We sell bath toys through supermarkets and want a small robotic fish that wakes up in water and swims by itself.
Parents should be able to give it to a child without setting anything, and keep it going for more than one season.

1. Volume: 500,000 a year.
2. Size: a child's hand must close round it. At most 85 mm long, 42 mm high and 25 mm wide.
3. In water it stays upright, swims at or just under the surface, and floats when it stops.
4. It swims with its tail: straight on, in turns and in quick darts of up to five full beats a second.
5. It starts when put in water, with no switch to find. It stops when taken out, and within five minutes if left in the bath.
6. Supply: 3 V, from cells that any supermarket stocks. One set gives 3 hours of swimming, also after two years on the shelf.
7. Sealed to IP67, in soapy bath water up to 40 °C, and again after each change of cells.
8. A hand's push of 5 N sideways on the base of the tail must not damage it.
9. For ages 3 and up, to EN 71 and IEC 62115. A parent changes the cells with a household screwdriver.
10. The body is see-through and coloured, with belly and tail in contrasting colours, so that we can offer several colour schemes from one set of tools.
11. Cost: at most US$0.80 ex works, with cells, without packing.

The designer's answer:

**It has to weigh what it displaces**

Floating just under the surface rules everything else. A fish about 75 mm long, 37 high and 20 wide displaces some 15.5 cm³, so it may weigh barely 15.5 g, and the weight must lie low or it rolls over.

That settles the cells. Two AAA cells weigh about 23 g. Even a fish at the full 85 × 42 × 25 mm displaces only about 25 cm³, which leaves 2 g for everything else. A lithium coin cell gives 3 V alone, but lying low in the belly, 20 mm across, it fills the fish's width, and it is the cell that toy makers least want near small children. Two LR44 cells weigh 3.9 g and stack to 11.6 × 10.8 mm. I stand them in the belly, on a 12.8 × 7 × 1.9 mm steel ballast of 1.3 g. The ballast also carries plus, so it is nickel-plated stainless.

**Moving the tail without a motor**

A small brushed motor would need a reduction and a crank, and more current than button cells like to give. The cost aim decides against it. One coil on a lever does the job, and the chip's own pins can drive it both ways: 3 V over 120 Ω is 25 mA at most, shared by two pins at each end.

The coil could sit inside the hull and push a magnet in the tail, with no moving seal at all. But that puts a strong magnet in the piece that children pull at. I keep the magnets inside the welded hull and let a shaft pass through a rubber seal.

The coil is 9 mm outside, 6 inside and 2 thick. It swings between two 4 × 3 mm neodymium magnets with like poles facing, each backed by an iron plate. The magnets fit the coil's bore, so it rides over one as it leaves the other, and the torque stays fairly even. With 14 m of wire, 20 mA and an estimated 0.07 T, the force is about 0.02 N. At 11.3 mm from the pivot that makes about 0.2 mN·m in the middle, and I expect 0.17 at the ends.

What does the fin need? Five beats a second means 30° in 0.1 s, or 105 rad/s² if it speeds up all the way. A fin 18.2 mm long and 22 high drags along at most a cylinder of water of that size, 6.9 g, with an inertia of about 1.5 × 10⁻⁶ kg·m² about the pivot. That takes 0.15 mN·m; at the mean speed of 5.2 rad/s I estimate drag and friction at another 0.05. So the drive is at its limit in the middle and short at the ends, where the web takes another 0.06 before giving it back. A fin using all the length that the brief allows, 28 mm, would need about 0.45 and stall the beat.

**The tail joint**

Holder, shaft, insert and fin are one lever that swings 15° each way. There is no pivot pin: the shaft rocks in a 0.4 mm silicone web, which also springs the tail back towards the middle. An acetal retainer stands between the holder's round nose and a collar on the shaft, so the lever floats only 0.3 mm aft and 0.2 forward. At 1 m depth, 0.01 N/mm² on the spigot's 4.6 mm circle pushes the lever in with 0.17 N; the collar stops it after 0.2 mm at most, which spares the web. Rails 0.15 mm over and under the holder's arm keep it from nodding.

A push of 5 N at the insert's tip, 9.7 mm behind the pivot, bends the shaft with at most 48.5 N·mm. In a 1.5 mm pin that is 146 MPa. Moulded in one with the holder, the pin would break; hard-drawn stainless wire yields at 750. A rib in each shell, 5.3 mm ahead of the pivot, stops the arm, while the shaft leans on its slot in the shells' rear wall, 0.2 mm away. The rib carries at most 9.2 N on 2 mm², under 5 MPa, and the slot's edge 14.2 N on 1.5 mm², under 10; ABS yields at about 40.

The fin is silicone, stretched over an arrowhead on the insert. It is soft, comes in any colour and goes on after the hull is closed.

**Keeping water out**

The hull is two clear ABS shells, split on the middle plane, so that ribs, pockets and electrode holes all lie along the mould's pull. Screws and a gasket round the whole outline would need a flange that the slim tail end has no room for. I weld the seam ultrasonically. A 0.35 mm tongue carries a pointed ridge of about 0.06 mm² in section, which melts into the 0.08 mm² free beside the tongue. The groove is 0.55 wide, so a 1.3 mm wall leaves almost 0.4 on either side of it.

The cell well is a separate ABS moulding, because its bore pulls downwards, across the shells' pull. The rim of its deck stands in a groove of both shells, bedded in cement, and the weld line ends in that cement. Water that gets past the cover therefore reaches the cells but not the board, as the contacts' slots in the well's roof are sealed with glue.

The only joint that is opened is the belly cover. A silicone gasket, 2 mm high, is squeezed to 1.5 and fills 83% of its gland, so it has somewhere to go. Behind, the cover hooks in with a tab; in front, one M2 screw holds it. The screw lies outside the gasket, so its boss is blind. IEC 62115 wants the screw to stay with the cover: its shank is waisted to 1.5 mm and a nylon washer keeps it there.

**Starting in water**

A conductive silicone plug in each flank does for switch and sensor. Each is squeezed in its hole, 2.6 mm in 2.2, and forks over the board's edge, so it needs no wire and no solder. The board lies flat on the well's collars, held by the two contact lugs soldered into it.

The coil's own ends run to the board, with no plug. Slack turns 1.5 mm across take up the beat, and glue holds both ends. Three hours at five beats a second is 54,000 beats for each set of cells, so these leads are the first thing to put on endurance test.

**Making and assembling it**

At 500,000 a year, injection moulds pay for themselves on the shells, well, cover, holder, insert and retainer. The rubber pieces are pressed, the contacts stamped, the ballast and iron plates blanked, and the shaft headed from wire. Cells, screw, washer, nut, magnets and coil are bought.

The retainer goes on the shaft before the holder is pressed on; seal and insert follow from behind. The contacts go up through the well's roof, and board and coil leads are soldered in the open. Well and lever then go into the left shell together, because the leads tie them. The right shell closes the hull, and it is welded. Fin, gasket, washer, cells and cover follow. In service the cells can be changed, and gasket and fin come off by hand; the welded hull stays shut.

**Check against the brief**

- Size: met, about 75 × 37 × 20 mm against 85 × 42 × 25.
- Floating upright: 15.2 g against 15.5 cm³ floats with only 0.3 g to spare, and under 0.2 at 40 °C, where water is 0.8% lighter. Spread in cells and mouldings can use that up, and I expect it to swim slightly nose down. To be tested, with the ballast's thickness as the trim.
- Swimming, turns and five beats a second: to be tested; the torque has no reserve. A shorter fin or stronger magnets must provide some before release.
- Starting and stopping: the chip stops after four minutes, which meets the limit. Starting in soft water is to be tested, and so is stopping when taken out, as a wet film may still join the electrodes. The chip's threshold has to be set between the two.
- Supply: 3 V, met, with LR44 cells, which supermarkets stock. For 3 hours, 20 mA takes 60 mAh of a nominal 140. Two years asleep at under 1 µA takes at most 18. Button cells give less at this current, so to be tested.
- IP67: to be tested, above all the weld and the thin web, in soapy water at 40 °C and again after changes of cells.
- 5 N on the tail: met by calculation, 146 MPa in the shaft against a yield of 750.
- Standards: screwdriver access and the captive screw are there, and the magnets are welded in. The rest is to be tested. A firm pull takes the fin off, and it is a small part, so the pack needs that warning.
- Colours: met; shells, cover and fin are separate pieces.
- More than one season: not shown. A season's beats have to be worked out, and leads and web tested well beyond that number.
- Volume: every process suits it.
- Cost: not costed, so US$0.80 stays open until pieces, board and assembly are priced, before tools are ordered. Direct coil drive, electrodes without wires and a single screw serve it; the number of small pieces works against it.

design.py (build123d, millimetres) builds the pieces and their assembly, and ends with product, the parts list, where each made piece names the folder of its shop programs. Its other words: bodies: what moves as one, the first standing still; joins: how the copies of a body hold; joints: a tree, each at 0 in the pose drawn; flexible: thin and springy; stops: copies that meet at the end of a range; cables: drawn only; order: each copy with the way it comes from, and how far; show: about six seconds of the product at work; flexes: a piece that bends as the hinge; yearly: how many are made in a year; spec: the ratings, loads, sizes and flows of such a product; turn: leaves its place by turning; drives: what moves each axis; tools: tool points with their payload; balances: it walks, flies, swims or balances.

FILE: design.py
"""Water-activated swimming toy fish. X runs aft from the nose, Z up from the line through nose and tail shaft; the left flank is -Y."""

from functools import cache
from math import cos, hypot, radians, sin, sqrt, tan

from build123d import *


# Body: x, height above the axis, depth below it, half width
BODY = [(0, 0, 0, 0), (1.5, 2.3, 3.6, 2.3), (4, 4.3, 6.4, 4.1), (8, 7, 9.4, 6), (13, 10.2, 11.9, 7.6), (19, 13.3, 13.1, 8.6),
        (26, 14.6, 13.3, 8.9), (33, 14.2, 12.5, 8.6), (39, 12.5, 11.2, 7.9), (45, 9.4, 8.9, 6.5), (50, 6.4, 6.3, 4.6), (54, 5.3, 5.2, 3.6)]
body_length = BODY[-1][0]
reach = 11  # from the parting to beyond the skin
wall, rib_t = 1.3, 1
draft = 0.6  # degrees
play = 0.1  # a side, where pieces nest or are glued
stretch = 0.1  # a side, where a rubber piece is pushed in or pulled on

# Fixed fins: outlines as (x, z), which begin and end inside the body
DORSAL = [(19.4, 11.5), (18.9, 16), (19.8, 18.6), (22.2, 20.4), (25, 20.9), (29, 19.8), (33, 17.1), (36.5, 14.8), (40, 14), (44, 14.5),
          (48, 15.5), (51.3, 15.8), (54.6, 14.4), (56.3, 11.4), (55.5, 8), (53.3, 4.2)]
ANAL = [(43.6, -8), (45.1, -11), (49.5, -12.5), (53, -11.3), (54.4, -8), (53.2, -4.2)]
PELVIC = [(16.2, -10.4), (17.9, -14), (21.5, -15.8), (26, -16.3), (29.5, -15.3), (30.6, -10.4)]
PECTORAL = [(16.1, -11), (16.4, -6.5), (19, -2.2), (23, 0.4), (27, 1.5), (30.2, 0.2), (32, -3), (32.4, -6.5), (32.3, -11)]
dorsal_t, anal_t, pelvic_t, pelvic_y = 1.8, 1.6, 1.3, 4
pad_x, pad_y, pad_z, pad_crown, pad_edge = 24.3, 9.9, -6, 70, 0.8  # the pectoral fin's highest spot, the radii of its face and edge
lift = -min(z for _, z in PELVIC)  # the belly fins reach the floor

# Face
eye_x, eye_z, eye_d, eye_h, ball_d, ball_h = 6.7, 0.7, 4.8, 0.15, 3.4, 0.7
LIPS = [(2.8, -1.5, 3.1), (3, -2.9, 3)]  # x and z of the middle, radius
lip_t, mouth_angle = 1.4, 28

# Seam, pins and frames
tongue_w, tongue_h, director_h, director_tip = 0.35, 0.4, 0.3, 0.05
fin_weld = 0.8  # from the edge of a fixed fin to the ridge that joins its halves
PINS = [(8, 1), (5.5, -1), (37.5, 1), (38.5, -1)]  # x, above or below the axis
pin_d, pin_h, post_d, post_inset = 1, 1.2, 3, 2.1
FRAMES, frame_y, frame_z = (15, 33.5), 3.6, 8.2

# Cells (IEC LR44), their well and its gasket
cell_d, cell_h, cap_d, cap_h = 11.6, 5.4, 9, 0.2
belly_z = -9.2  # the face between cover and body
well_x, well_bore, well_wall, corner_r = 23.1, 12.1, 1, 4
channel_r, channel_w, bay_w = 7.4, 1.1, 6.1  # room for the plus contact: from the well's axis, across its leg, along its foot
deck_t, deck_rim, trough, ledge_t = 1, 0.5, 0.15, 0.8  # the deck's rim stands in a groove all round, with a trough of cement behind it
leaf_room, cell_drop, cell_stop = 1.3, 0.1, 0.25
lip_w, lip_gap, gland_w, gland_h = 0.9, 0.4, 1.3, 1.5
gasket_w, gasket_t = 0.85, 2  # squeezed by a quarter, it fills 83% of its gland
deck_z = belly_z + gland_h
floor_z = deck_z + deck_t + play / 2 + ledge_t
cell_z = belly_z - cell_drop
stack_z = cell_z + 2 * cell_h
ceiling_z = stack_z + leaf_room
roof_z = ceiling_z + well_wall

# Belly cover
cover_x0, cover_x1, cover_gap = 10.2, 32.4, 0.15
wing_x0, wing_x1, wing_w, wing_t = 17, 32.1, 16.8, 1.7
tab_w, tab_l, tab_t = 7, 1.6, 1.3
cover_tilt, nose_lead, rear_lead = 9, 0.6, 0.3  # degrees at which it is hooked in, and its lead-ins
screw_x, screw_d, screw_pitch, screw_l, head_d, head_h, screw_grip = 13, 2, 0.4, 6, 4, 1.6, 1  # M2 x 6 with the head of ISO 7045
waist_d, waist_l, washer_d, washer_bore, washer_t = 1.5, 3.8, 3, 1.45, 0.4  # what keeps it in the cover, as IEC 62115 asks
nut_d, nut_l, nut_depth, boss_d, boss_h = 3, 3, 2.6, 5.4, 7.4  # heat-set insert M2 x 3, sunk so that the loose screw stays clear of it
ballast_x, ballast_l, ballast_w, ballast_r, ballast_t = 24.1, 12.8, 7, 1, 1.9
nut_z = belly_z + nut_depth
floor_x0, floor_x1 = screw_x - boss_d / 2 - play - deck_rim - trough - wall, cover_x1 + tab_l + cover_gap + wall

# Board and electrodes
board_x, board_l, board_w, board_t, board_r, board_grip = 23.9, 10.6, 12.4, 0.8, 0.5, 0.8
ears_l, ears_w, notch_depth = 14.6, 7.4, 0.5  # an ear at each end takes a contact's lug, a notch in each side an electrode
electrode_x, electrode_y, electrode_z, electrode_d, socket_d, socket_h = 23.2, 8.9, 5.2, 2.6, 4.2, 0.2
board_z = electrode_z - board_t / 2
fork_l, fork_w, fork_y, bead_y, bead_r = 2.9, 2.8, 6.8, 4.5, 0.5
fork_h = 2 * (electrode_z - roof_z)  # it lies between the well's roof and a rib of the shell
electrode_grip, bead_grip = 0.4, 0.2  # by which the rubber is squeezed in the shell and on each land

# Contacts
bend_ratio, shoulder_w, lug_w, lug_r, lug_z = 4, 0.3, 0.7, 0.2, 6.3
minus_x, minus_w, minus_t, minus_arm = well_x - 5.2, 4.6, 0.15, 8.9
plus_x, plus_y, plus_w, plus_t, plus_arm = well_x + 6.75, 2, 1.1, 0.2, 4
cap_touch, ballast_touch = stack_z + 0.15 * minus_t, cell_z + 0.3 * plus_t  # corners whose bends lie on the upper cell and on the ballast
MINUS_PATH = [(0, lug_z), (0, ceiling_z - 0.7), (minus_arm - 1.3, ceiling_z - 0.7), (minus_arm, cap_touch), (minus_arm + 0.8, cap_touch + 0.3)]  # middle line as (x, z), from the lug's top
PLUS_PATH = [(0, lug_z), (0, deck_z - 0.7), (plus_arm, ballast_touch), (plus_arm + 0.55, ballast_touch + 0.25)]
MINUS_LUG = [(lug_z, lug_w), (board_z - 0.15, minus_w - 2 * shoulder_w)]  # top and width of each step
PLUS_LUG = [(lug_z, lug_w)]
# Each first bend is made this many degrees LESS than it sits, so that the free leaf hangs lower, toward what it presses on.
# Minus: 1.5 mm and 1.4 N on the tallest LR44, 0.7 mm and 0.7 N on the shortest. Plus: 0.7 mm and 1.2 N, whatever the cells.
minus_open, plus_open = 10, 10
LUG_HOLES, lug_hole = [(plus_x, plus_y), (minus_x, 0)], 0.9
LEAD_HOLES, lead_hole = [(plus_x, 0), (plus_x, -1.7)], 0.6

# Tail drive: one coil between two magnets that turn like poles to it
pivot_x, swing = 52.3, 15
coil_x, coil_d, coil_bore, coil_t = 41, 9, 6, 2
ring_d, holder_t, arm_w, arm_h, arm_x0, arm_r = 11.2, 2.8, 3.4, 3.4, 45.9, 1.6
magnet_x, magnet_d, magnet_l = 41.3, 4, 3
iron_t, pocket_y, coil_gap, stop_x, stop_h, rail_gap = 0.46, 6, 0.5, 47, 2, 0.15
lead_d, lead_angle, notch_h = 0.07, 40, 0.7  # the winding's own ends, and where they leave the holder
slack_r, slack_pitch, span_z = 0.75, 0.35, 7.5  # the leads' slack turns, and their height over the holder
fore_x, fore_turns, aft_x, aft_z, aft_turns = 32.1, 1, 45.3, 5.3, 4.25  # the turns behind the board and near the pivot
dab_l, dab_w, dab_h, lead_z = 0.8, 2.8, 0.6, 0.25  # the glue that holds them on the board, and their height in it
dab_x, dab_y = board_x + (ears_l - dab_l) / 2, sum(y for _, y in LEAD_HOLES) / 2

# Tail shaft, bearing and seal
shaft_d, shaft_x0, shaft_l, shaft_point, point_l, slot_gap = 1.5, 46.2, 13, 0.2, 0.45, 0.2
knurl_l, shaft_tight, shaft_loose = 3, 0.01, 0.05  # the knurled end is pressed into the holder, the smooth end glued into the insert
collar_d, collar_l, key_x, key_r, key_depth = 2.3, 0.4, 57.6, 0.8, 0.08
retainer_x, retainer_t, retainer_w, retainer_h, retainer_r, spigot_d, spigot_l = 50, 1, 6.2, 7.4, 1.5, 4.6, 1
seal_x0, seal_x1, seat_d, seal_wall, web_t, hub_d, hub_l, hub_grip = retainer_x + retainer_t, 53, 6.2, 0.5, 0.4, 2.1, 0.7, 0.3
band_x, band_w, band_t = 51.65, 0.65, 1.06  # the seal's band, which spigot and shells squeeze by a fifth
sleeve_stretch = 0.2  # a side, by which the spigot spreads the seal's sleeve
pull_float, push_float = 0.3, 0.2  # the retainer stands between the holder's nose and the shaft's collar, and locates the lever both ways
arm_x1, collar_x = retainer_x - pull_float, pivot_x - hub_l / 2 - collar_l
dish = seal_x0 + spigot_l - collar_x + push_float

# Tail insert
insert_x, insert_d, nose_d, nose_l = 54.7, 4.3, 2.4, 1.2
neck_d, neck_l, core_l, barb_h, barb_l, barb_t = 3.4, 1.6, 3.4, 6, 3.6, 1.8

# Tail fin: distance from its root, half height, half thickness, radius of its edge
fin_x, fin_length = 56.8, 18.2
FIN = [(0, 7, 2.5, 1.7), (1.7, 6.8, 2.35, 1.5), (3.5, 6.7, 2.1, 1.2), (5.2, 7.4, 1.8, 0.9), (7.2, 8.7, 1.3, 0.6), (9.2, 9.9, 0.85, 0.42),
       (11.2, 10.7, 0.55, 0.32), (13.2, 11, 0.4, 0.27), (16.2, 11, 0.32, 0.25), (19.2, 10.7, 0.3, 0.25)]
FIN_EDGE = [(11.5, 11.3), (14, 10.9), (16.3, 10), (17.6, 7.4), (fin_length, 0)]  # the upper half of the trailing edge
RAY = [(11, 0.55, 0.2), (21.5, 0.45, 0.42)]  # distance from the fan's centre, half thickness, half width
ray_count, ray_fan, ray_centre = 19, 60, -2
swell_x, swell_l, swell_r, swell_blend = 3.9, 3.6, 2.6, 4  # the round swelling over the insert: its middle, half length, radius and blend

UPRIGHT, HANGING = (Align.CENTER, Align.CENTER, Align.MIN), (Align.CENTER, Align.CENTER, Align.MAX)


def faired(x):
    """Height, depth and half width of the body at x, on smooth curves through BODY that close round at the nose."""
    knots = [sqrt(row[0]) for row in BODY]
    u = sqrt(max(x, 0))
    k = min(sum(knot <= u for knot in knots), len(knots) - 1) - 1
    step = knots[k + 1] - knots[k]
    t = (u - knots[k]) / step

    def slope(i, column):
        a, b = max(i - 1, 0), min(i + 1, len(knots) - 1)
        return (BODY[b][column] - BODY[a][column]) / (knots[b] - knots[a])

    return [BODY[k][c] + (BODY[k + 1][c] - BODY[k][c]) * t * t * (3 - 2 * t) + step * t * (1 - t) * ((1 - t) * slope(k, c) - t * slope(k + 1, c)) for c in (1, 2, 3)]


def sizes(x, inset=0):
    """The same for the surface that lies inset under the skin."""
    around = [[size - inset * cos(a) for size in faired(x - inset * sin(a))] for a in map(radians, range(-60, 91))]
    return [min(column) for column in zip(*around)]


def stations(inset, end):
    """Places along the body, closer together at the nose."""
    start, steps = inset + 0.02, [hypot(k, 4) - 4 for k in range(31)]
    return [start + (end - start) * step / steps[-1] for step in steps]


@cache
def half_body(inset=0, end=body_length):
    """The left half of the body as a solid, or with an inset the room in it."""
    with BuildPart() as half:
        for x in stations(inset, end):
            top, bottom, w = sizes(x, inset)
            lean = 0.03 * w  # draft at the parting
            with BuildSketch(Plane.YZ.offset(x)):
                with BuildLine():
                    Bezier((0, top), (-0.8 * w, top - lean), (-1.15 * w, 0.7 * top), (-1.15 * w, -0.7 * bottom), (-w, lean - bottom), (0, -bottom))
                    Line((0, -bottom), (0, top))
                make_face()
        loft()
    return half.part


def side_face(inset=0, end=body_length):
    """The same as a face on the parting."""
    return half_body(inset, end).faces().filter_by(Plane.XZ)[0]


def closed_spline(points):
    with BuildSketch() as outline:
        with BuildLine():
            Spline(*points)
            Line(points[-1], points[0])
        make_face()
    return outline.sketch.face()


def fin_plate(points, thickness):
    """The left half of a flat fin on the middle plane, with a rounded edge."""
    with BuildPart() as plate:
        extrude(Plane.XZ * closed_spline(points), thickness / 2, dir=(0, -1, 0))
        fillet(plate.edges().filter_by(GeomType.BSPLINE).sort_by(Axis.Y)[0], 0.38 * thickness)
    return plate.part


def fin_ridge(points, hand):
    """The pointed ridge that welds the halves of a fin together, along its edge and into the hull's weld at both ends. hand: 1 above the body, -1 below."""
    outline = Edge.make_spline([Vector(x, 0, z) for x, z in points])
    with BuildPart() as ridge:
        with BuildLine():
            path = Spline(*[outline @ (k / 24) + Vector(0, hand * fin_weld, 0).cross(outline % (k / 24)) for k in range(23)], (band_x, 0, hand * (seat_d / 2 + wall)))
        with BuildSketch(Plane(path @ 0, x_dir=(0, 1, 0), z_dir=path % 0)):
            Polygon((0, -tongue_w / 2), (director_h, -director_tip / 2), (director_h, director_tip / 2), (0, tongue_w / 2), align=None)
        sweep()
        extrude(side_face(wall / 2, band_x), 1, both=True, mode=Mode.SUBTRACT)
    return ridge.part


def drafted_block(x0, x1, z0, z1, y0=0, y1=reach, grows=True):
    """A block that stands along the shell's pull, from y0 to y1 left of the parting."""
    with BuildPart() as block:
        with BuildSketch(Plane.XZ.offset(y0)):
            with Locations((x0, z0)):
                Rectangle(x1 - x0, z1 - z0, align=Align.MIN)
        extrude(amount=y1 - y0, taper=-draft if grows else draft)
    return block.part


def rib(x, z0, z1, y0=0):
    return drafted_block(x - rib_t / 2, x + rib_t / 2, z0, z1, y0)


def pectoral(inset=0):
    """The raised pectoral fin, or with an inset the room in it, which takes the cell well."""
    shrink = 1 - inset / (pad_x - PECTORAL[0][0])
    with BuildPart() as pad:
        for y, size in ((0, 1.06 * shrink), (reach, 0.99 * shrink)):
            with BuildSketch(Plane.XZ.offset(y)):
                add(closed_spline([(pad_x + (x - pad_x) * size, pad_z + (z - pad_z) * size) for x, z in PECTORAL]))
        loft()
        with Locations((pad_x, pad_crown - pad_y, pad_z)):
            Sphere(pad_crown - inset, mode=Mode.INTERSECT)
        fillet(pad.faces().filter_by(GeomType.SPHERE).edges().sort_by(SortBy.LENGTH)[-1], pad_edge - inset / 3)
    return pad.part


def on_skin(x, z):
    """The plane that touches the left flank there."""
    spot, normal = half_body().find_intersection_points(Axis((x, -reach, z), (0, 1, 0)))[0]
    return Plane(spot, z_dir=normal)


def eye():
    """A flat rim round a domed ball, square to the skin."""
    with BuildPart() as lens:
        with BuildSketch(Plane.XZ):
            with BuildLine():
                Polyline((0, ball_h), (0, -1), (eye_d / 2 + 1, -1), (eye_d / 2 - eye_h, eye_h), (ball_d / 2, eye_h))
                TangentArc((0, ball_h), (ball_d / 2, eye_h), tangent=(1, 0))
            make_face()
        revolve(axis=Axis.Z)
    return on_skin(eye_x, eye_z) * lens.part


def lips():
    """Two rounded discs that stand out of the nose, with the mouth between them."""
    with BuildPart() as mouth:
        for x, z, radius in LIPS:
            place = Plane(Location((x, 0, z), (0, mouth_angle, 0)))
            with BuildSketch(Plane(place.origin, place.x_dir, -place.y_dir)):
                SlotOverall(2 * radius, lip_t)
                split(bisect_by=Plane.YZ)
            revolve(axis=Axis(place.origin, place.z_dir))
        split(bisect_by=Plane.XZ)
    return mouth.part


def well_plan(grow):
    """A D about the well's axis that takes in the cells' bore and the plus contact's bay, grown all round."""
    front, back = well_bore / 2 + grow, channel_r + grow
    with BuildSketch() as plan:
        with BuildLine():
            FilletPolyline((0, -front), (back, -front), (back, front), (0, front), radius=corner_r + grow)
            ThreePointArc((0, front), (-front, 0), (0, -front))
        make_face()
    return plan.sketch


def keyhole(grow=0):
    """The plan of the gasket's gland with the screw boss."""
    with BuildSketch() as plan:
        with Locations((well_x, 0)):
            add(well_plan(lip_w + gland_w + grow))
        SlotCenterPoint(((screw_x + well_x) / 2, 0), (screw_x, 0), boss_d + 2 * (play + grow))
        fillet(plan.vertices().filter_by_position(Axis.X, screw_x + 0.5, well_x - 1), 1.5 - grow)
    return plan.sketch


def swept_side(offset):
    """The plane that lies offset to the left of the tail lever's middle at the end of its swing."""
    return Plane((pivot_x, 0, 0), z_dir=(sin(radians(swing)), -cos(radians(swing)), 0)).offset(offset)


def shaft_slot(start, end, origin=0):
    """The room that the swinging shaft needs between two places in X, built along Z from origin."""
    with BuildPart() as slot:
        for x in (start, end):
            with BuildSketch(Plane.XY.offset(x - origin)):
                SlotOverall(2 * abs(x - pivot_x) * tan(radians(swing)) + shaft_d / cos(radians(swing)) + 2 * slot_gap, shaft_d + 2 * slot_gap)
        loft()
    return slot.part


def pin_places():
    return [(x, side * sizes(x, post_inset)[side < 0]) for x, side in PINS]


@cache
def shell_outside():
    """The left shell before it is hollowed, with its half of the fixed fins."""
    with BuildPart() as outside:
        add(half_body())
        fillet(outside.faces().sort_by(Axis.X)[-1].edges().sort_by(SortBy.LENGTH)[-1], 0.4)
        add(pectoral())
        add(eye())
        add(lips())
        with Locations(on_skin(electrode_x, electrode_z).offset(socket_h)):  # a low ring round the electrode
            Cone(socket_d / 2 + 1, socket_d / 2 - socket_h, 1 + socket_h, align=HANGING)
        add([fin_plate(DORSAL, dorsal_t), fin_plate(ANAL, anal_t)])
        add(drafted_block(cover_x0 - cover_gap, cover_x1 + cover_gap, -lift, belly_z), mode=Mode.SUBTRACT)
    return outside.part


@cache
def shell_hollow():
    """All that the core forms in the left shell: the room less its ribs and bosses, and the seats and openings."""
    with BuildPart() as magnet_boss:
        with BuildSketch(Plane.XZ):
            with Locations((magnet_x, 0)):
                Circle(magnet_d / 2 + rib_t)
        extrude(amount=reach, taper=-draft)
        split(bisect_by=swept_side(coil_t / 2 + coil_gap))
    with BuildPart() as stop:
        add(rib(stop_x, -stop_h / 2, stop_h / 2))
        split(bisect_by=swept_side(arm_w / 2))
    with BuildPart() as clamp:
        add(drafted_block(electrode_x - fork_w / 2, electrode_x + fork_w / 2, electrode_z + fork_h / 2, electrode_z + fork_h / 2 + rib_t, fork_y - fork_l - 0.3))
        chamfer(clamp.edges().group_by(Axis.Y)[-1].sort_by(Axis.Z)[0], 0.4)
    with BuildPart() as hollow:
        add(half_body(wall, retainer_x))
        add(pectoral(wall))
        # floor, rear block and frames
        add(drafted_block(floor_x0, floor_x1, -lift, floor_z), mode=Mode.SUBTRACT)
        add(drafted_block(retainer_x - rib_t, body_length, -lift, lift), mode=Mode.SUBTRACT)
        for x in FRAMES:
            add(rib(x, -lift, lift, frame_y), mode=Mode.SUBTRACT)
        add(rib(FRAMES[1], frame_z, lift), mode=Mode.SUBTRACT)
        # corner blocks for the board, posts for the pins, magnet boss, stop, and the rib that presses the electrode's fork on its lands
        for x in (board_x - board_l / 2, board_x + board_l / 2):
            add(drafted_block(x - rib_t, x + rib_t, roof_z + 2 * play, board_z + board_t + rib_t, board_w / 2 - board_grip), mode=Mode.SUBTRACT)
        with BuildSketch(Plane.XZ):
            with Locations(*pin_places()):
                Circle(post_d / 2)
        extrude(amount=reach, taper=-draft, mode=Mode.SUBTRACT)
        add([magnet_boss.part, stop.part, clamp.part], mode=Mode.SUBTRACT)
        # rails over and under the holder's arm, which keep the lever from nodding and rolling
        rail_z = arm_h / 2 + rail_gap
        for z in (rail_z, -rail_z - rib_t):
            add(drafted_block(retainer_x - 2 * rib_t, retainer_x, z, z + rib_t), mode=Mode.SUBTRACT)
        # opening for the well, and the groove for its deck
        with BuildSketch(Plane.XY.offset(belly_z - 1)):
            add(keyhole())
        extrude(amount=floor_z - belly_z + 2)
        with BuildSketch(Plane.XY.offset(deck_z - play / 2)):
            add(keyhole(deck_rim + trough))
        extrude(amount=deck_t + play)
        # seats for cover tab, board, magnet and electrode
        ledge_z = belly_z - tab_t - tab_w / 2 * tan(radians(draft))  # the tab's corners bear on it without play
        add(drafted_block(cover_x1 - 0.5, cover_x1 + tab_l + cover_gap, ledge_z, belly_z + 0.4, 0, tab_w / 2 + cover_gap, grows=False))
        with Locations((board_x, 0, electrode_z)):
            Box(board_l + 2 * play, board_w + 2 * play, board_t + 2 * play)
        with BuildSketch(Plane.XZ):
            with Locations((magnet_x, 0)):
                Circle(magnet_d / 2 + play)
        extrude(amount=pocket_y)
        with BuildSketch(Plane.XZ):
            with Locations((electrode_x, electrode_z)):
                Circle((electrode_d - electrode_grip) / 2)
        extrude(amount=reach)
        # window for the holder's arm, groove for the retainer, seat for the seal, slot for the shaft
        with BuildSketch(Plane.YZ.offset(retainer_x)):
            RectangleRounded(arm_w + 2.4, 2 * rail_z + play, 0.3)
        extrude(amount=-wall)
        with BuildSketch(Plane.YZ.offset(retainer_x - play / 2)):
            RectangleRounded(retainer_w + 2 * play, retainer_h + 2 * play, retainer_r)
        extrude(amount=retainer_t + play)
        with BuildSketch(Plane.YZ.offset(seal_x1)):
            Circle(seat_d / 2)
        extrude(amount=seal_x0 - seal_x1)
        chamfer(hollow.edges().group_by(Axis.X)[-1], 0.25)
        add(Plane.YZ * shaft_slot(pivot_x, body_length + 1))
        split(bisect_by=Plane.XZ)
    return hollow.part


def profile(inset, end=body_length):
    """The body's side face as a sketch in (x, z)."""
    return Plane.XZ.to_local_coords(side_face(inset, end))


def seam(width):
    """The weld line. It runs unbroken from the cement round the well's deck to the tail seal's band, over the back and under the belly."""
    with BuildSketch() as band:
        for inward, mode in ((-width / 2, Mode.ADD), (width / 2, Mode.SUBTRACT)):
            with BuildSketch(mode=mode):
                add(profile(wall / 2 + inward, band_x - inward))
                with Locations(((floor_x0 + floor_x1) / 2, deck_z + deck_t / 2 + inward)):
                    Rectangle(floor_x1 - floor_x0 - wall + 2 * inward, lift, align=(Align.CENTER, Align.MAX), mode=Mode.SUBTRACT)
        opening = keyhole(deck_rim + trough / 2).bounding_box()
        with Locations((opening.center().X, 0)):
            Rectangle(opening.size.X, lift, align=(Align.CENTER, Align.MAX), mode=Mode.SUBTRACT)
        with Locations((band_x, 0)):
            Rectangle(2, seat_d, mode=Mode.SUBTRACT)
    return band.sketch


@cache
def left_outside():
    """The left shell before it is hollowed. It carries the pins, the tongue, and the pointed ridges that melt in the weld."""
    with BuildPart() as outside:
        add(shell_outside())
        with BuildSketch(Plane.XZ):
            add(seam(tongue_w))
        extrude(amount=tongue_h, dir=(0, 1, 0))
        for foot, tip in zip(seam(tongue_w).faces().sort_by(SortBy.AREA), seam(director_tip).faces().sort_by(SortBy.AREA)):
            loft([Plane.XZ.offset(-tongue_h) * foot, Plane.XZ.offset(-tongue_h - director_h) * tip], ruled=True)
        add([fin_ridge(DORSAL, 1), fin_ridge(ANAL, -1)])
        with Locations(*[Plane((x, 0, z), z_dir=(0, 1, 0)) for x, z in pin_places()]):
            Cone(pin_d / 2, pin_d / 2 - 0.1, pin_h, align=UPRIGHT)
    return outside.part


def right_outside():
    return shell_outside().mirror(Plane.XZ)


@cache
def right_hollow():
    """All that the core forms in the right shell: the same room, the groove and the sockets."""
    with BuildPart() as hollow:
        add(shell_hollow().mirror(Plane.XZ))
        with BuildSketch(Plane.XZ):
            add(seam(tongue_w + 2 * play))
            with Locations((band_x, 0)):
                Rectangle(tongue_w + 2 * play, seat_d)
        extrude(amount=tongue_h, dir=(0, 1, 0))
        with Locations(*[Plane((x, 0, z), z_dir=(0, 1, 0)) for x, z in pin_places()]):
            Cone(pin_d / 2 + play, pin_d / 2, pin_h + 0.2, align=UPRIGHT)
    return hollow.part


def make_left_shell():
    with BuildPart() as shell:
        add(left_outside())
        add(shell_hollow(), mode=Mode.SUBTRACT)
    return shell.part


def make_right_shell():
    with BuildPart() as shell:
        add(right_outside())
        add(right_hollow(), mode=Mode.SUBTRACT)
    return shell.part


@cache
def well_outside():
    """The cell well before it is cored: a deck whose underside is the gasket's seat, the lip that holds the gasket, cup and screw boss."""
    top = deck_z + deck_t
    with BuildPart() as well:
        with BuildSketch(Plane.XY.offset(deck_z)):
            add(keyhole(deck_rim))
        extrude(amount=deck_t)
        chamfer(well.edges().group_by(Axis.Z)[-1], 0.25)
        with BuildSketch(Plane.XY.offset(deck_z)):
            with Locations((well_x, 0)):
                add(well_plan(lip_w))
        extrude(amount=lip_gap - gland_h)
        with BuildSketch(Plane.XY.offset(deck_z)):  # the screw clamps the cover on this stub
            with Locations((screw_x, 0)):
                Circle(boss_d / 2)
            split(bisect_by=Plane.YZ.offset(screw_x + boss_d / 4), keep=Keep.BOTTOM)
        extrude(amount=-gland_h)
        with BuildSketch(Plane.XY.offset(top)):
            with Locations((well_x, 0)):
                Circle(well_bore / 2 + well_wall)
        extrude(amount=roof_z - top, taper=1.4 * draft)
        fillet(well.edges().group_by(Axis.Z)[-1], 0.4)
        with BuildSketch(Plane.XY.offset(top)):
            with Locations((well_x + well_bore / 4, plus_y + (channel_w - plus_t) / 2)):
                RectangleRounded(channel_r + well_wall - well_bore / 4, channel_w + 2 * well_wall, 0.9, align=(Align.MIN, Align.CENTER))
        extrude(amount=roof_z - top, taper=1.4 * draft)
        for spot, size in (((minus_x, 0), (2.1, minus_w + 1.2)), ((plus_x, plus_y), (2.6, 2.1))):  # collars that brace the lugs and carry the board
            with BuildSketch(Plane.XY.offset(roof_z - 0.4)):
                with Locations(spot):
                    RectangleRounded(*size, 0.8)
            extrude(amount=board_z - roof_z + 0.4)
        with BuildSketch(Plane.XY.offset(top)):
            with Locations((screw_x, 0)):
                Circle(boss_d / 2 - 0.1)
            with Locations((screw_x + boss_d / 2, 0)):
                Rectangle(2.4, 2.6)
        extrude(amount=belly_z + boss_h - top, taper=2 * draft)
    return well.part


@cache
def well_hollow():
    """The bore for two LR44 cells, bay and channel for the plus contact, the slots for both lugs and the blind hole for nut and washer."""
    mouth_z = belly_z + lip_gap
    depth, slope = ceiling_z - mouth_z, tan(radians(draft))
    with BuildPart() as hollow:
        with Locations((well_x, 0, mouth_z)):
            Cone(well_bore / 2, well_bore / 2 - depth * slope, depth, align=UPRIGHT)
            fillet(hollow.edges().sort_by(Axis.Z)[-1], 0.1)
            Cone(well_bore / 2 + 0.1, well_bore / 2 - 0.1, 0.4, align=UPRIGHT)
        with BuildSketch(Plane.XY.offset(ceiling_z)):  # two ribs stop the cells before a finger can overbend the minus leaf
            with Locations((well_x, 0)), GridLocations(0, minus_w + 2.6, 1, 2):
                SlotOverall(4, rib_t)
        extrude(amount=cell_stop - leaf_room, taper=2 * draft, mode=Mode.SUBTRACT)
        with BuildSketch(Plane.XY.offset(mouth_z)):
            with Locations((well_x, 0)):
                RectangleRounded(channel_r, bay_w, 0.3, align=(Align.MIN, Align.CENTER))
        extrude(amount=deck_z - mouth_z)
        with BuildSketch(Plane.XY.offset(ceiling_z)):  # the leg leans on the channel's near wall when its foot is pressed
            with Locations((well_x, plus_y - plus_t / 2)):
                Rectangle(channel_r - depth * slope, channel_w - depth * slope, align=Align.MIN)
        extrude(amount=deck_z - ceiling_z, taper=-draft)
        with Locations((minus_x, 0, ceiling_z)):
            Box(minus_t + 1.5 * play, MINUS_LUG[-1][1] + 1.5 * play, board_z - ceiling_z, align=UPRIGHT)
        with Locations((plus_x, plus_y, ceiling_z)):
            Box(lug_w + 1.5 * play, plus_t + 1.5 * play, board_z - ceiling_z, align=UPRIGHT)
        with Locations((screw_x, 0, belly_z)):
            Cone(washer_d / 2 + 0.15, washer_d / 2 + 0.1, nut_depth, align=UPRIGHT)
            Cone(screw_d / 2 + 0.3, screw_d / 2 + 0.15, boss_h - 1.2, align=UPRIGHT)
        with Locations((screw_x, 0, nut_z)):
            Cone(nut_d / 2 + 0.02, nut_d / 2 - 0.02, nut_l, align=UPRIGHT)
    return hollow.part


def make_cell_well():
    with BuildPart() as well:
        add(well_outside())
        add(well_hollow(), mode=Mode.SUBTRACT)
    return well.part


@cache
def cover_outside():
    """The belly cover before it is cored: the belly of the body, a wing under each pectoral fin, two fins and a tab."""
    with BuildPart() as cover:
        add(half_body())
        with BuildSketch(Plane.XZ):  # under the tab the rear face leans by the tilt, so that the hooked cover lies fully aft
            heel_z = belly_z - tab_t
            Polygon((cover_x0, belly_z), (cover_x0, -lift), (cover_x1 - (lift + heel_z) * tan(radians(cover_tilt)), -lift), (cover_x1, heel_z), (cover_x1, belly_z), align=None)
        extrude(amount=reach, both=True, mode=Mode.INTERSECT)
        with BuildPart():
            with BuildSketch(Plane.XY.offset(belly_z)):
                with Locations((wing_x0, 0)):
                    RectangleRounded(wing_x1 - wing_x0, wing_w, 1.5, align=(Align.MIN, Align.CENTER))
            extrude(amount=-wing_t, taper=5)
            fillet(edges().group_by(Axis.Z)[0], 0.7)
        with BuildPart():
            extrude(Plane.XZ.offset(pelvic_y) * closed_spline(PELVIC), pelvic_t / 2, both=True)
            with BuildSketch(Plane.YZ):  # the fin thins to its edge, for draft
                with Locations((-pelvic_y, PELVIC[0][1])):
                    Trapezoid(pelvic_t - 0.02, lift + PELVIC[0][1] + 0.5, 88.5, rotation=180, align=(Align.CENTER, Align.MIN))
            extrude(amount=cover_x1, mode=Mode.INTERSECT)
            fillet(edges().filter_by(GeomType.BSPLINE), 0.35)
        with Locations((cover_x1, 0, belly_z)):
            Box(tab_l, tab_w, tab_t, align=(Align.MIN, Align.CENTER, Align.MAX))
        chamfer(cover.edges().group_by(Axis.X)[-1].sort_by(Axis.Z)[0], 0.3)
        split(bisect_by=Plane.XZ)
        mirror(about=Plane.XZ)
        with Locations((screw_x, 0, belly_z - screw_grip)):
            Cylinder(head_d / 2 + 0.15, 2 * head_h, align=HANGING, mode=Mode.SUBTRACT)
    return cover.part


@cache
def cover_hollow():
    """The recess inside the sealing face, the ballast's pocket, the screw's hole, and the lead-ins at the nose and beside the tab."""
    with BuildPart() as hollow:
        with BuildSketch(Plane.XY.offset(belly_z)):
            with Locations((well_x, 0)):
                add(well_plan(0.25))
        extrude(amount=-2 * cell_drop)
        with BuildSketch(Plane.XY.offset(cell_z)):
            with Locations((ballast_x, 0)):
                RectangleRounded(ballast_l + 2 * play, ballast_w + 2 * play, ballast_r + play)
        extrude(amount=-ballast_t)
        with Locations((screw_x, 0, belly_z)):
            Cylinder(screw_d / 2 + 0.1, screw_grip, align=HANGING)
        for x, lead, y0, y1 in ((cover_x0, nose_lead, -reach, reach), (cover_x1, rear_lead, tab_w / 2, reach), (cover_x1, rear_lead, -reach, -tab_w / 2)):
            with BuildSketch(Plane.XZ.offset(y0)):
                with Locations((x, belly_z)):
                    RegularPolygon(lead, 4)
            extrude(amount=y1 - y0)
    return hollow.part


def make_belly_cover():
    with BuildPart() as cover:
        add(cover_outside())
        add(cover_hollow(), mode=Mode.SUBTRACT)
    return cover.part


def make_gasket():
    """A ring that is stretched over the well's lip and stands in its gland, walled on both sides."""
    with BuildPart() as gasket:
        with BuildSketch():
            add(well_plan(lip_w - stretch + gasket_w))
            add(well_plan(lip_w - stretch), mode=Mode.SUBTRACT)
        extrude(amount=gasket_t)
        fillet(gasket.edges().filter_by(Plane.XY), 0.3)
    return gasket.part


def disc(diameter, thickness):
    with BuildPart() as blank:
        Cylinder(diameter / 2, thickness, align=UPRIGHT)
    return blank.part


def make_ballast():
    """Trims the fish so that it just floats, a little nose down. The cells stand on it, and it carries plus to the contact's foot."""
    with BuildPart() as ballast:
        with BuildSketch():
            RectangleRounded(ballast_l, ballast_w, ballast_r)
        extrude(amount=ballast_t)
    return ballast.part


def make_iron_plate():
    return disc(magnet_d, iron_t)


def make_magnet():
    with BuildPart() as magnet:
        add(disc(magnet_d, magnet_l))
        chamfer(magnet.edges().filter_by(GeomType.CIRCLE), 0.15)
    return magnet.part


def make_coil():
    with BuildPart() as coil:
        Cylinder(coil_d / 2, coil_t)
        Hole(coil_bore / 2)
    return coil.part


def make_strain_relief():
    """A dab of glue over the coil's leads, so that the tail's beat doesn't reach their solder joints."""
    with BuildPart() as dab:
        with BuildSketch():
            SlotOverall(dab_w, dab_l, rotation=90)
        extrude(amount=dab_h)
        fillet(dab.edges().group_by(Axis.Z)[-1], 0.3)
        with Locations(*[(0, y - dab_y, lead_z) for _, y in LEAD_HOLES]):
            Cylinder(lead_d / 2, 2 * dab_l, rotation=(0, 90, 0), mode=Mode.SUBTRACT)
    return dab.part


def make_cell():
    """IEC LR44: the can is plus, the cap on top minus."""
    with BuildPart() as cell:
        add(disc(cell_d, cell_h - cap_h))
        fillet(cell.edges().filter_by(GeomType.CIRCLE), 0.4)
        Cylinder(cap_d / 2, cell_h, align=UPRIGHT)
    return cell.part


def make_screw():
    """A captive pan head screw with a cross recess. Its waist lets it back right out of the nut before the washer stops it."""
    with BuildPart() as screw:
        add(disc(head_d, head_h))
        fillet(screw.edges().sort_by(Axis.Z)[-1], 0.85)
        Cylinder(waist_d / 2, waist_l, align=HANGING)
        with Locations((0, 0, -waist_l)):
            Cylinder(screw_d / 2, screw_l - waist_l, align=HANGING)
        chamfer(screw.edges().sort_by(Axis.Z)[0], 0.24)
        with BuildSketch(Plane.XY.offset(head_h)):
            Rectangle(2.1, 0.5)
            Rectangle(0.5, 2.1)
        extrude(amount=-1, taper=8, mode=Mode.SUBTRACT)
    return screw.part


def make_retaining_washer():
    """The screw's thread is driven through it once."""
    with BuildPart() as washer:
        Cylinder(washer_d / 2, washer_t, align=HANGING)
        Hole(washer_bore / 2)
    return washer.part


def make_nut():
    """Brass heat-set insert."""
    with BuildPart() as nut:
        Cylinder(nut_d / 2, nut_l, align=HANGING)
        Hole(screw_d / 2)
    return nut.part


def contact(path, lug, width, thickness):
    """A strip bent along path, with a lug that stands up through the well's roof and the board; its shoulders bear on the ceiling."""
    with BuildPart() as strip:
        with BuildLine(Plane.XZ):
            FilletPolyline(*path, radius=(bend_ratio + 0.5) * thickness)
        with BuildSketch(Plane.XY.offset(lug_z)):
            Rectangle(thickness, width)
        sweep()
        with BuildSketch(Plane.YZ):
            with Locations((0, ceiling_z)):
                Rectangle(2 * width, lug_z, align=(Align.CENTER, Align.MIN))
            for top, across in lug:
                RectangleRounded(across, 2 * top, lug_r, mode=Mode.SUBTRACT)
        extrude(amount=thickness, both=True, mode=Mode.SUBTRACT)
    return strip.part


def make_minus_contact():
    """Presses on the upper cell's cap, down to the shortest LR44."""
    return contact(MINUS_PATH, MINUS_LUG, minus_w, minus_t)


def make_plus_contact():
    """Its foot presses on the ballast. Leg and foot stay outside the bore, so that both cells drop in and out freely."""
    return contact(PLUS_PATH, PLUS_LUG, plus_w, plus_t)


def board_plan():
    with BuildSketch() as plan:
        Rectangle(board_l, board_w)
        Rectangle(ears_l, ears_w)
        fillet(plan.vertices(), board_r)
        with Locations((electrode_x - board_x, 0)), GridLocations(0, board_w + 2 * notch_depth, 1, 2):
            RectangleRounded(fork_w + 0.6, 4 * notch_depth, board_r, mode=Mode.SUBTRACT)
    return plan.sketch


def make_board():
    with BuildPart() as board:
        with BuildSketch():
            add(board_plan())
            for spots, diameter in ((LUG_HOLES, lug_hole), (LEAD_HOLES, lead_hole)):
                with Locations(*[(x - board_x, y) for x, y in spots]):
                    Circle(diameter / 2, mode=Mode.SUBTRACT)
        extrude(amount=board_t)
    return board.part


def make_electrode():
    """A plug along +Z on a fork, whose shoulder lies at z = 0."""
    with BuildPart() as electrode:
        with BuildSketch():
            RectangleRounded(fork_w, fork_h, 0.3)
        extrude(amount=-fork_l)
        add(disc(electrode_d, electrode_y - fork_y))
        fillet(electrode.edges().sort_by(Axis.Z)[-1], 0.5)
        with BuildSketch(Plane.YZ):  # the slot clears the board's bare edge; a bead on each jaw is squeezed on its land with over 1 N
            with Locations((0, board_w / 2 - notch_depth - fork_y)):
                Rectangle(board_t + play, fork_l, align=(Align.CENTER, Align.MAX))
            with Locations((0, bead_y - fork_y)), GridLocations(board_t + 2 * (bead_r - bead_grip), 0, 2, 1):
                Circle(bead_r, mode=Mode.SUBTRACT)
        extrude(amount=fork_w, both=True, mode=Mode.SUBTRACT)
    return electrode.part


@cache
def holder_outside():
    """A ring round the coil's axis, Y, with an arm that runs aft to the shaft. Its round nose meets the retainer when the tail is pulled, at any angle."""
    with BuildPart() as holder:
        with BuildSketch(Plane.XZ):
            Circle(ring_d / 2)
            Rectangle(arm_x1 - arm_r - coil_x, arm_h, align=(Align.MIN, Align.CENTER))
            fillet(vertices().filter_by_position(Axis.X, ring_d / 4, ring_d / 2), 1.5)
        extrude(amount=holder_t / 2, both=True)
        with Locations((arm_x0 - coil_x, 0, 0)):
            Box(arm_x1 - arm_x0, arm_w, arm_h, align=(Align.MIN, Align.CENTER, Align.CENTER))
        fillet(holder.edges().group_by(Axis.X)[-1].filter_by(Axis.Z), arm_r)
        with BuildSketch(Plane.XZ):  # leaves a lip for the coil to stop on
            Circle(coil_d / 2 - 0.4)
        extrude(amount=holder_t, both=True, mode=Mode.SUBTRACT)
    return holder.part


@cache
def holder_hollow():
    """The coil's seat, open to the right, and the notch for its leads."""
    with BuildPart() as hollow:
        with BuildSketch(Plane.XZ.offset(coil_t / 2)):
            Circle(coil_d / 2 + play)
        extrude(amount=-(coil_t + holder_t) / 2)
        with Locations(Plane.XZ.offset(-holder_t / 2)):
            Cone(coil_d / 2 + 0.3, coil_d / 2 + play, 0.3, align=UPRIGHT)
        with BuildSketch(Plane.XZ.offset(-holder_t / 2)):
            Rectangle(ring_d, 1, rotation=lead_angle, align=(Align.MIN, Align.CENTER))
        extrude(amount=notch_h)
    return hollow.part


def shaft_seat(mouth_x, floor_x, diameter):
    """A blind bore along X with a lead-in."""
    depth, radius = abs(floor_x - mouth_x), diameter / 2
    with BuildPart(Plane((mouth_x, 0, 0), z_dir=(floor_x - mouth_x, 0, 0))) as seat:
        Cylinder(radius, depth, align=UPRIGHT)
        Cone(radius + 0.15, radius, 0.3, align=UPRIGHT)
    return seat.part


def holder_bore():
    return shaft_seat(arm_x1 - coil_x, shaft_x0 - coil_x, shaft_d - shaft_tight)


def make_coil_holder():
    with BuildPart() as holder:
        add(holder_outside())
        add([holder_hollow(), holder_bore()], mode=Mode.SUBTRACT)
    return holder.part


def shaft_outline():
    """The headed shaft as (radius, z), from its front end: a point at each end, and the collar that the seal's hub stops on."""
    radius, collar, z0, edge = shaft_d / 2, collar_d / 2, collar_x - shaft_x0, 0.08
    return [(0, 0), (radius - shaft_point, 0), (radius, point_l), (radius, z0), (collar - edge, z0), (collar, z0 + edge), (collar, z0 + collar_l - edge),
            (collar - edge, z0 + collar_l), (radius, z0 + collar_l), (radius, shaft_l - point_l), (radius - shaft_point, shaft_l), (0, shaft_l)]


def make_tail_shaft():
    """Hard-drawn wire. Behind the collar, where the seal goes on, nothing stands proud of it."""
    # the knurl at the front end stands 0.1 proud a side and cuts into the holder; it is drawn plain
    with BuildPart() as shaft:
        with BuildSketch(Plane.XZ):
            Polygon(*shaft_outline(), align=None)
            with Locations((shaft_d / 2 - key_depth + key_r, key_x - shaft_x0)):
                Circle(key_r, mode=Mode.SUBTRACT)
        revolve(axis=Axis.Z)
    return shaft.part


def make_retainer():
    """A flange for the shells' groove and a spigot that spreads the seal. It is the lever's thrust bearing, both ways."""
    with BuildPart() as retainer:
        with BuildSketch():
            RectangleRounded(retainer_w, retainer_h, retainer_r)
        extrude(amount=retainer_t)
        with BuildSketch(Plane.XY.offset(retainer_t)):
            Circle(spigot_d / 2)
        extrude(amount=spigot_l)
        chamfer(retainer.edges().sort_by(Axis.Z)[-1], 0.15)
        add(shaft_slot(retainer_x, seal_x0 + spigot_l, retainer_x), mode=Mode.SUBTRACT)
        with Locations((0, 0, retainer_t + spigot_l)):  # room for the collar and the seal's web
            Cone(collar_d / 2 + 0.35, spigot_d / 2 - 0.5, dish, align=HANGING, mode=Mode.SUBTRACT)
    return retainer.part


def make_tail_seal():
    """A sleeve with a sealing band, a thin web on the pivot at z = 0, and a hub that grips the shaft.
    The shells squeeze only the band."""
    bore, sleeve = (shaft_d - hub_grip) / 2, spigot_d / 2 - sleeve_stretch
    with BuildPart() as seal:
        with BuildSketch(Plane.XZ):
            with Locations((sleeve, seal_x0 - pivot_x)):
                Rectangle(seal_wall, seal_x1 - seal_x0 - play, align=Align.MIN)
            chamfer(vertices().group_by(Axis.Y)[0].sort_by(Axis.X)[0], sleeve_stretch)  # leads the spigot in
            with Locations((bore, 0)):
                Rectangle(sleeve - bore, web_t, align=(Align.MIN, Align.CENTER))
                Rectangle(hub_d / 2 - bore, hub_l, align=(Align.MIN, Align.CENTER))
            fillet(vertices().filter_by_position(Axis.Y, -web_t / 2 - play, web_t / 2 + play), 0.1)
            with Locations((sleeve, band_x - pivot_x)):
                Rectangle(band_t, band_w, align=(Align.MIN, Align.CENTER))
            fillet(vertices().group_by(Axis.X)[-1], 0.1)
        revolve(axis=Axis.Z)
    return seal.part


def insert_stem(less=0):
    """The neck and arrowhead that stand in the fin, from its root at x = 0."""
    with BuildPart() as stem:
        with BuildSketch(Plane.YZ):
            Circle(neck_d / 2 - less)
        extrude(amount=core_l)
        fillet(stem.edges().sort_by(Axis.X)[-1], 1)
        with BuildSketch(Plane.XZ):
            root, tip = barb_h / 2 - less, barb_h / 5 - less
            Polygon((neck_l, -root), (neck_l + barb_l, -tip), (neck_l + barb_l, tip), (neck_l, root), align=None)
            fillet(vertices(), 0.4)
        extrude(amount=barb_t / 2 - less, both=True)
    return stem.part


@cache
def insert_outside():
    """The round nose that shows between body and fin, and the stem behind it."""
    nose = insert_x - fin_x
    with BuildPart() as insert:
        with BuildSketch():
            with BuildLine():
                Polyline((nose + nose_l, insert_d / 2), (0, insert_d / 2), (0, 0), (nose, 0), (nose, nose_d / 2))
                TangentArc((nose + nose_l, insert_d / 2), (nose, nose_d / 2), tangent=(-1, 0))
            make_face()
        revolve(axis=Axis.X)
        add(insert_stem())
    return insert.part


def insert_bore():
    return shaft_seat(insert_x - fin_x, shaft_x0 + shaft_l - fin_x, shaft_d + shaft_loose)


def make_tail_insert():
    with BuildPart() as insert:
        add(insert_outside())
        add(insert_bore(), mode=Mode.SUBTRACT)
    return insert.part


@cache
def fin_outside():
    """A blade that thins from an oval root to its edge, with a swelling over the insert and a fan of raised rays."""
    with BuildPart() as fin:
        for x, height, half, edge in FIN:
            with BuildSketch(Plane.YZ.offset(x)):
                with BuildLine():
                    right, left = [ThreePointArc((s * edge, s * (edge - height)), (s * half, 0), (s * edge, s * (height - edge))) for s in (1, -1)]
                    TangentArc(right @ 1, left @ 0, tangent=right % 1)
                    TangentArc(left @ 1, right @ 0, tangent=left % 1)
                make_face()
        loft()
        fillet(fin.faces().sort_by(Axis.X)[0].edges(), 0.4)
        with BuildSketch(Plane.XZ):
            with Locations((swell_x, 0)):
                Ellipse(swell_l, swell_r)
            split(bisect_by=Plane.XZ)
        revolve(axis=Axis.X)
        fillet(fin.faces().filter_by(GeomType.REVOLUTION).edges(), swell_blend)
        with BuildPart(mode=Mode.PRIVATE) as ray:
            for x, thick, wide in RAY:
                with BuildSketch(Plane.YZ.offset(x)):
                    Ellipse(thick, wide)
            loft()
        with Locations(*[Location((ray_centre, 0, 0), (0, ray_fan * (k / (ray_count - 1) - 0.5), 0)) for k in range(ray_count)]):
            add(ray.part)
        with BuildSketch(Plane.XZ):
            add(closed_spline([*FIN_EDGE, *((x, -z) for x, z in FIN_EDGE[-2::-1])]))
            Rectangle(2 * FIN_EDGE[0][0], 2 * FIN_EDGE[0][1])
        extrude(amount=reach, both=True, mode=Mode.INTERSECT)
    return fin.part


def make_tail_fin():
    with BuildPart() as fin:
        add(fin_outside())
        add(insert_stem(stretch), mode=Mode.SUBTRACT)
    return fin.part


def at(x, y=0, z=0):
    """A point of the fish as it stands on the floor."""
    return (x, y, z + lift)

if __name__ == "__main__":
    ALONG_X = Rot(0, 90, 0) * Rot(0, 0, 90)
    cell, electrode, magnet, iron_plate = make_cell(), make_electrode(), make_magnet(), make_iron_plate()
    assembly = Compound(children=[
        Pos(at(0)) * make_left_shell(),  # Left shell-1
        Pos(at(0)) * make_right_shell(),  # Right shell-1
        Pos(at(0)) * make_cell_well(),  # Cell well-1
        Pos(at(0)) * make_belly_cover(),  # Belly cover-1
        Pos(at(well_x, 0, deck_z - gasket_t)) * make_gasket(),  # Gasket-1
        Pos(at(ballast_x, 0, cell_z - ballast_t)) * make_ballast(),  # Ballast-1
        Pos(at(screw_x, 0, belly_z - screw_grip)) * Rot(180, 0, 0) * make_screw(),  # Cover screw-1
        Pos(at(screw_x, 0, nut_z)) * make_retaining_washer(),  # Retaining washer-1
        Pos(at(screw_x, 0, nut_z)) * Rot(180, 0, 0) * make_nut(),  # Insert nut-1
        *[Pos(at(well_x, 0, cell_z + k * cell_h)) * cell for k in range(2)],  # Cell
        Pos(at(minus_x)) * make_minus_contact(),  # Minus contact-1
        Pos(at(plus_x, plus_y)) * Rot(0, 0, -90) * make_plus_contact(),  # Plus contact-1
        Pos(at(board_x, 0, board_z)) * make_board(),  # Board-1
        *[Pos(at(electrode_x, side * fork_y, electrode_z)) * Rot(-side * 90, 0, 0) * electrode for side in (-1, 1)],  # Electrode
        *[Pos(at(magnet_x, side * pocket_y)) * Rot(side * 90, 0, 0) * iron_plate for side in (-1, 1)],  # Iron plate
        *[Pos(at(magnet_x, side * (pocket_y - iron_t))) * Rot(side * 90, 0, 0) * magnet for side in (-1, 1)],  # Magnet
        Pos(at(dab_x, dab_y, board_z + board_t)) * make_strain_relief(),  # Strain relief-1
        Pos(at(retainer_x)) * ALONG_X * make_retainer(),  # Seal retainer-1
        Pos(at(pivot_x)) * ALONG_X * make_tail_seal(),  # Tail seal-1
        Pos(at(coil_x)) * Rot(90, 0, 0) * make_coil(),  # Coil-1
        Pos(at(coil_x)) * make_coil_holder(),  # Coil holder-1
        Pos(at(shaft_x0)) * ALONG_X * make_tail_shaft(),  # Tail shaft-1
        Pos(at(fin_x)) * make_tail_insert(),  # Tail insert-1
        Pos(at(fin_x)) * make_tail_fin(),  # Tail fin-1
    ])


def slack(body, x, y, z, start, turns, hand):
    """Turns of a lead about an axis across the fish, from the angle start. hand: 1 if it runs aft under the axis, -1 if over it."""
    angles = [radians(start + hand * 90 * k) for k in range(round(4 * turns) + 1)]
    return [[body, at(x + slack_r * cos(a), y + slack_pitch * k / 4, z + slack_r * sin(a)), (-hand * sin(a), 0, hand * cos(a))] for k, a in enumerate(angles)]


def coil_lead(hole, y):
    """From its hole to the board's end, where a dab of glue holds it, then 41 mm free over the holder and into its notch, where it is glued again.
    Slack turns at both ends of the free length take up the tail's beat."""
    notch_y = coil_t / 2 - lead_d + y
    aft_y = notch_y - aft_turns * slack_pitch
    top = board_z + board_t
    out = Vector(cos(radians(lead_angle)), 0, sin(radians(lead_angle)))
    return {"d": lead_d, "finish": "copper", "through": [
        ["body", at(*hole, top), (0, 0, 1)],
        ["body", at(dab_x - dab_l / 2, hole[1], top + lead_z), (1, 0, 0)],
        ["body", at(dab_x + dab_l / 2, hole[1], top + lead_z), (1, 0, 0)],
        *slack("body", fore_x, hole[1], top + lead_z + slack_r, -90, fore_turns, 1),
        ["tail", at(coil_x, aft_y, span_z), (1, 0, 0)],
        *slack("tail", aft_x, aft_y, aft_z, 60, aft_turns, -1),
        ["tail", at(*(Vector(coil_x, notch_y, 0) + out * ring_d / 2)), tuple(-out)],
        ["tail", at(*(Vector(coil_x, notch_y, 0) + out * coil_d / 2)), tuple(-out)]]}


product = {
    "name": "Water-activated swimming fish",
    "yearly": 500000,
    "pieces": {
        "Left shell": {"folder": "left_shell", "material": "ABS", "finish": "clear #5a1eb4 plastic"},
        "Right shell": {"folder": "right_shell", "material": "ABS", "finish": "clear #5a1eb4 plastic"},
        "Cell well": {"folder": "cell_well", "material": "ABS", "finish": "clear #5a1eb4 plastic"},
        "Belly cover": {"folder": "belly_cover", "material": "ABS", "finish": "clear #e8145f plastic"},
        "Gasket": {"folder": "gasket", "material": "silicone", "finish": "#e6e6e6 rubber"},
        "Ballast": {"folder": "ballast", "material": "stainless steel 304", "finish": "nickel"},
        "Cover screw": {"bought": "captive pan head screw M2x6, cross recess, waisted", "material": "stainless steel 304", "finish": "stainless steel",
                        "threads": [{"male": True, "d": screw_d, "pitch": screw_pitch, "from": [0, 0, -waist_l], "to": [0, 0, -screw_l]}]},
        "Retaining washer": {"bought": "nylon retaining washer for M2 captive screws, 1.45 x 3 x 0.4", "material": "PA6", "finish": "white plastic", "flexible": True},
        "Insert nut": {"bought": "INSERT M2x3"},
        "Cell": {"bought": "LR44 alkaline button cell 1.5 V 140 mAh", "material": "steel", "finish": "nickel", "grams": 1.95},
        "Minus contact": {"folder": "minus_contact", "material": "stainless spring steel 301", "finish": "nickel", "flexible": True},
        "Plus contact": {"folder": "plus_contact", "material": "stainless spring steel 301", "finish": "nickel", "flexible": True},
        "Board": {"folder": "board", "material": "FR4", "finish": "green"},
        "Electrode": {"folder": "electrode", "material": "silicone", "finish": "black rubber"},  # carbon-filled, conductive silicone
        "Iron plate": {"folder": "iron_plate", "material": "steel DC01", "finish": "zinc steel"},
        "Magnet": {"bought": "MAGNET 4x3"},
        "Strain relief": {"bought": "UV-curing adhesive, one dab", "material": "acrylic", "finish": "clear", "grams": 0.001},
        "Seal retainer": {"folder": "seal_retainer", "material": "acetal (POM)", "finish": "white plastic"},
        "Tail seal": {"folder": "tail_seal", "material": "silicone", "finish": "#e6e6e6 rubber"},
        "Coil": {"bought": "air-core voice coil 9 x 6 x 2, 120 ohm, 3 V", "material": "copper", "finish": "#a8322a paint", "grams": 0.3},
        "Coil holder": {"folder": "coil_holder", "material": "ABS", "finish": "#5c6e38 plastic"},
        "Tail shaft": {"folder": "tail_shaft", "material": "stainless steel 304", "finish": "stainless steel"},  # drawn to a yield of 750 MPa
        "Tail insert": {"folder": "tail_insert", "material": "ABS", "finish": "#5c6e38 plastic"},
        "Tail fin": {"folder": "tail_fin", "material": "silicone", "finish": "#eda6cf rubber"},
    },
    "bodies": {"body": ["Left shell-1"], "tail": ["Coil-1", "Coil holder-1", "Tail shaft-1", "Tail insert-1", "Tail fin-1"]},
    "joins": [
        ["Left shell-1", "Right shell-1", "weld"],  # ultrasonic; the ridges are drawn as moulded, before they melt
        ["Cell well-1", "Left shell-1", "glue"], ["Cell well-1", "Right shell-1", "glue"],  # the deck's rim is bedded in cement in the shells' groove, which closes the weld line
        ["Insert nut-1", "Cell well-1", "press"],  # knurled, and pressed in hot
        ["Retaining washer-1", "Cover screw-1", "press"],
        ["Ballast-1", "Belly cover-1", "glue"], ["Gasket-1", "Cell well-1", "press"],
        ["Minus contact-1", "Cell well-1", "glue"], ["Plus contact-1", "Cell well-1", "glue"],  # the glue also seals the slots
        ["Minus contact-1", "Board-1", "solder"], ["Plus contact-1", "Board-1", "solder"], ["Strain relief-1", "Board-1", "glue"],
        ["Electrode-1", "Left shell-1", "press"], ["Electrode-2", "Right shell-1", "press"],
        ["Magnet-1", "Left shell-1", "glue"], ["Magnet-2", "Right shell-1", "glue"],
        ["Iron plate-1", "Magnet-1", "magnet"], ["Iron plate-2", "Magnet-2", "magnet"],
        ["Tail seal-1", "Seal retainer-1", "press"],  # stretched over the spigot, then clamped by the shells
        ["Coil-1", "Coil holder-1", "glue"],
        ["Tail shaft-1", "Coil holder-1", "press"], ["Tail shaft-1", "Tail insert-1", "glue"],  # epoxy, 20 mm2 in shear: 100 N
        ["Tail fin-1", "Tail insert-1", "snap"],  # stretched over the arrowhead
    ],
    "joints": [{"name": "tail", "type": "hinge", "on": "body", "moves": "tail", "at": at(pivot_x), "axis": [0, 0, 1], "range": [-swing, swing], "flexes": "Tail seal-1"}],
    "stops": [{"joint": "tail", "at": swing, "between": ["Coil holder-1", "Left shell-1"]},
              {"joint": "tail", "at": -swing, "between": ["Coil holder-1", "Right shell-1"]}],
    # 14 m of wire x 20 mA x 0.07 T, 11.3 mm ahead of the pivot: 0.21 mN m in the middle and 0.17 at the stops, where the seal takes 0.06.
    # In water that gives five full beats a second. Magnet-2 drives as much as Magnet-1
    "drives": [{"joint": "tail", "by": ["Magnet-1", "Coil-1"], "rated": 0.00016, "peak": 0.00021, "speed": 300, "brake": False}],
    "tools": [{"on": "Tail fin-1", "at": at(fin_x + fin_length), "payload_kg": 0}],
    "balances": True,  # it swims; on a table it settles 7 degrees back, on its belly fins and tail
    # Supply: two LR44 in series give 3 V, 20 mA swimming and under 1 uA asleep. Minus: cap -> leaf -> J1.2. Plus: can -> ballast -> foot -> J1.1.
    # Protection: Q1 blocks reversed cells. The cells' own resistance holds a short under half an ampere, so there is no fuse.
    # Motor: U1's pins, two to each end, drive the 120 ohm coil both ways through the two fine leads.
    # Sensor: each electrode is clamped on a land of J2. It is also the only switch: once they dry, or after four minutes, U1 cuts the coil and sleeps.
    "cables": [coil_lead(hole, side * lead_d / 2) for hole, side in zip(LEAD_HOLES, (1, -1))],
    "order": [
        {"group": "shaft", "steps": [
            {"put": ["Tail shaft-1"]},
            {"put": ["Seal retainer-1"], "from": [-1, 0, 0], "travel": 8}]},
        {"group": "lever", "steps": [
            {"put": ["Coil holder-1"]},
            {"put": ["Coil-1"], "from": [0, 1, 0], "travel": 5},
            {"put": ["@shaft"], "from": [1, 0, 0], "travel": 6},
            {"put": ["Tail seal-1"], "from": [1, 0, 0], "travel": 10},  # over the smooth end, up to the collar
            {"put": ["Tail insert-1"], "from": [1, 0, 0], "travel": 6}]},
        {"group": "board", "steps": [
            {"put": ["Board-1"]},  # flashed and tested in its panel
            {"put": ["Electrode-1"], "from": [0, -1, 0], "travel": 5},
            {"put": ["Electrode-2"], "from": [0, 1, 0], "travel": 5}]},
        {"group": "well", "steps": [
            {"put": ["Cell well-1"]},
            {"put": ["Insert nut-1"], "from": [0, 0, -1], "travel": 8},
            {"put": ["Minus contact-1", "Plus contact-1"], "from": [0, 0, -1], "travel": 18},
            {"put": ["@board"], "from": [0, 0, 1], "travel": 6},  # both lugs and both coil leads are soldered here, from above and in the open
            {"put": ["Strain relief-1"], "from": [0, 0, 1], "travel": 3}]},
        {"group": "right half", "steps": [
            {"put": ["Right shell-1"]},
            {"put": ["Iron plate-2"], "from": [0, -1, 0], "travel": 10},
            {"put": ["Magnet-2"], "from": [0, -1, 0], "travel": 10}]},
        {"put": ["Left shell-1"]},
        {"put": ["Iron plate-1"], "from": [0, 1, 0], "travel": 10},
        {"put": ["Magnet-1"], "from": [0, 1, 0], "travel": 10},
        {"put": ["@well", "@lever"], "from": [0, 1, 0], "travel": 14},  # together, as the coil's leads tie them
        {"put": ["@right half"], "from": [0, 1, 0], "travel": 14},
        {"put": ["Tail fin-1"], "from": [1, 0, 0], "travel": 10},
        {"put": ["Gasket-1"], "from": [0, 0, -1], "travel": 8},
        {"put": ["Retaining washer-1"], "from": [0, 0, -1], "travel": 8},  # dropped into the boss, with the fish on its back
        {"put": ["Cell-2"], "from": [0, 0, -1], "travel": 18},
        {"put": ["Cell-1"], "from": [0, 0, -1], "travel": 12},
        {"group": "cover", "steps": [
            {"put": ["Belly cover-1"]},
            {"put": ["Ballast-1"], "from": [0, 0, 1], "travel": 5}]},
        {"put": ["@cover"], "turn": {"at": at(cover_x1 + cover_gap, 0, belly_z - tab_t), "axis": [0, 1, 0], "angle": -cover_tilt}, "from": [-6, 0, -1], "travel": 25},
        {"put": ["Cover screw-1"], "from": [0, 0, -1], "travel": 10},
    ],
    "show": [
        *({"move": {"tail": side * swing}, "seconds": 0.4} for side in (1, -1, 1, -1)),  # cruising
        *({"move": {"tail": angle}, "seconds": 0.3} for angle in (swing, 0, swing, 0, swing, 0)),  # turning
        *({"move": {"tail": side * swing}, "seconds": 0.2} for side in (-1, 1) * 5),  # darting
        {"move": {"tail": 0}, "seconds": 0.5},
    ],
    "spec": {"size": [75, None, 37], "grams": 15.2, "volts": 3, "ip": 67, "run_hours": 3},
}
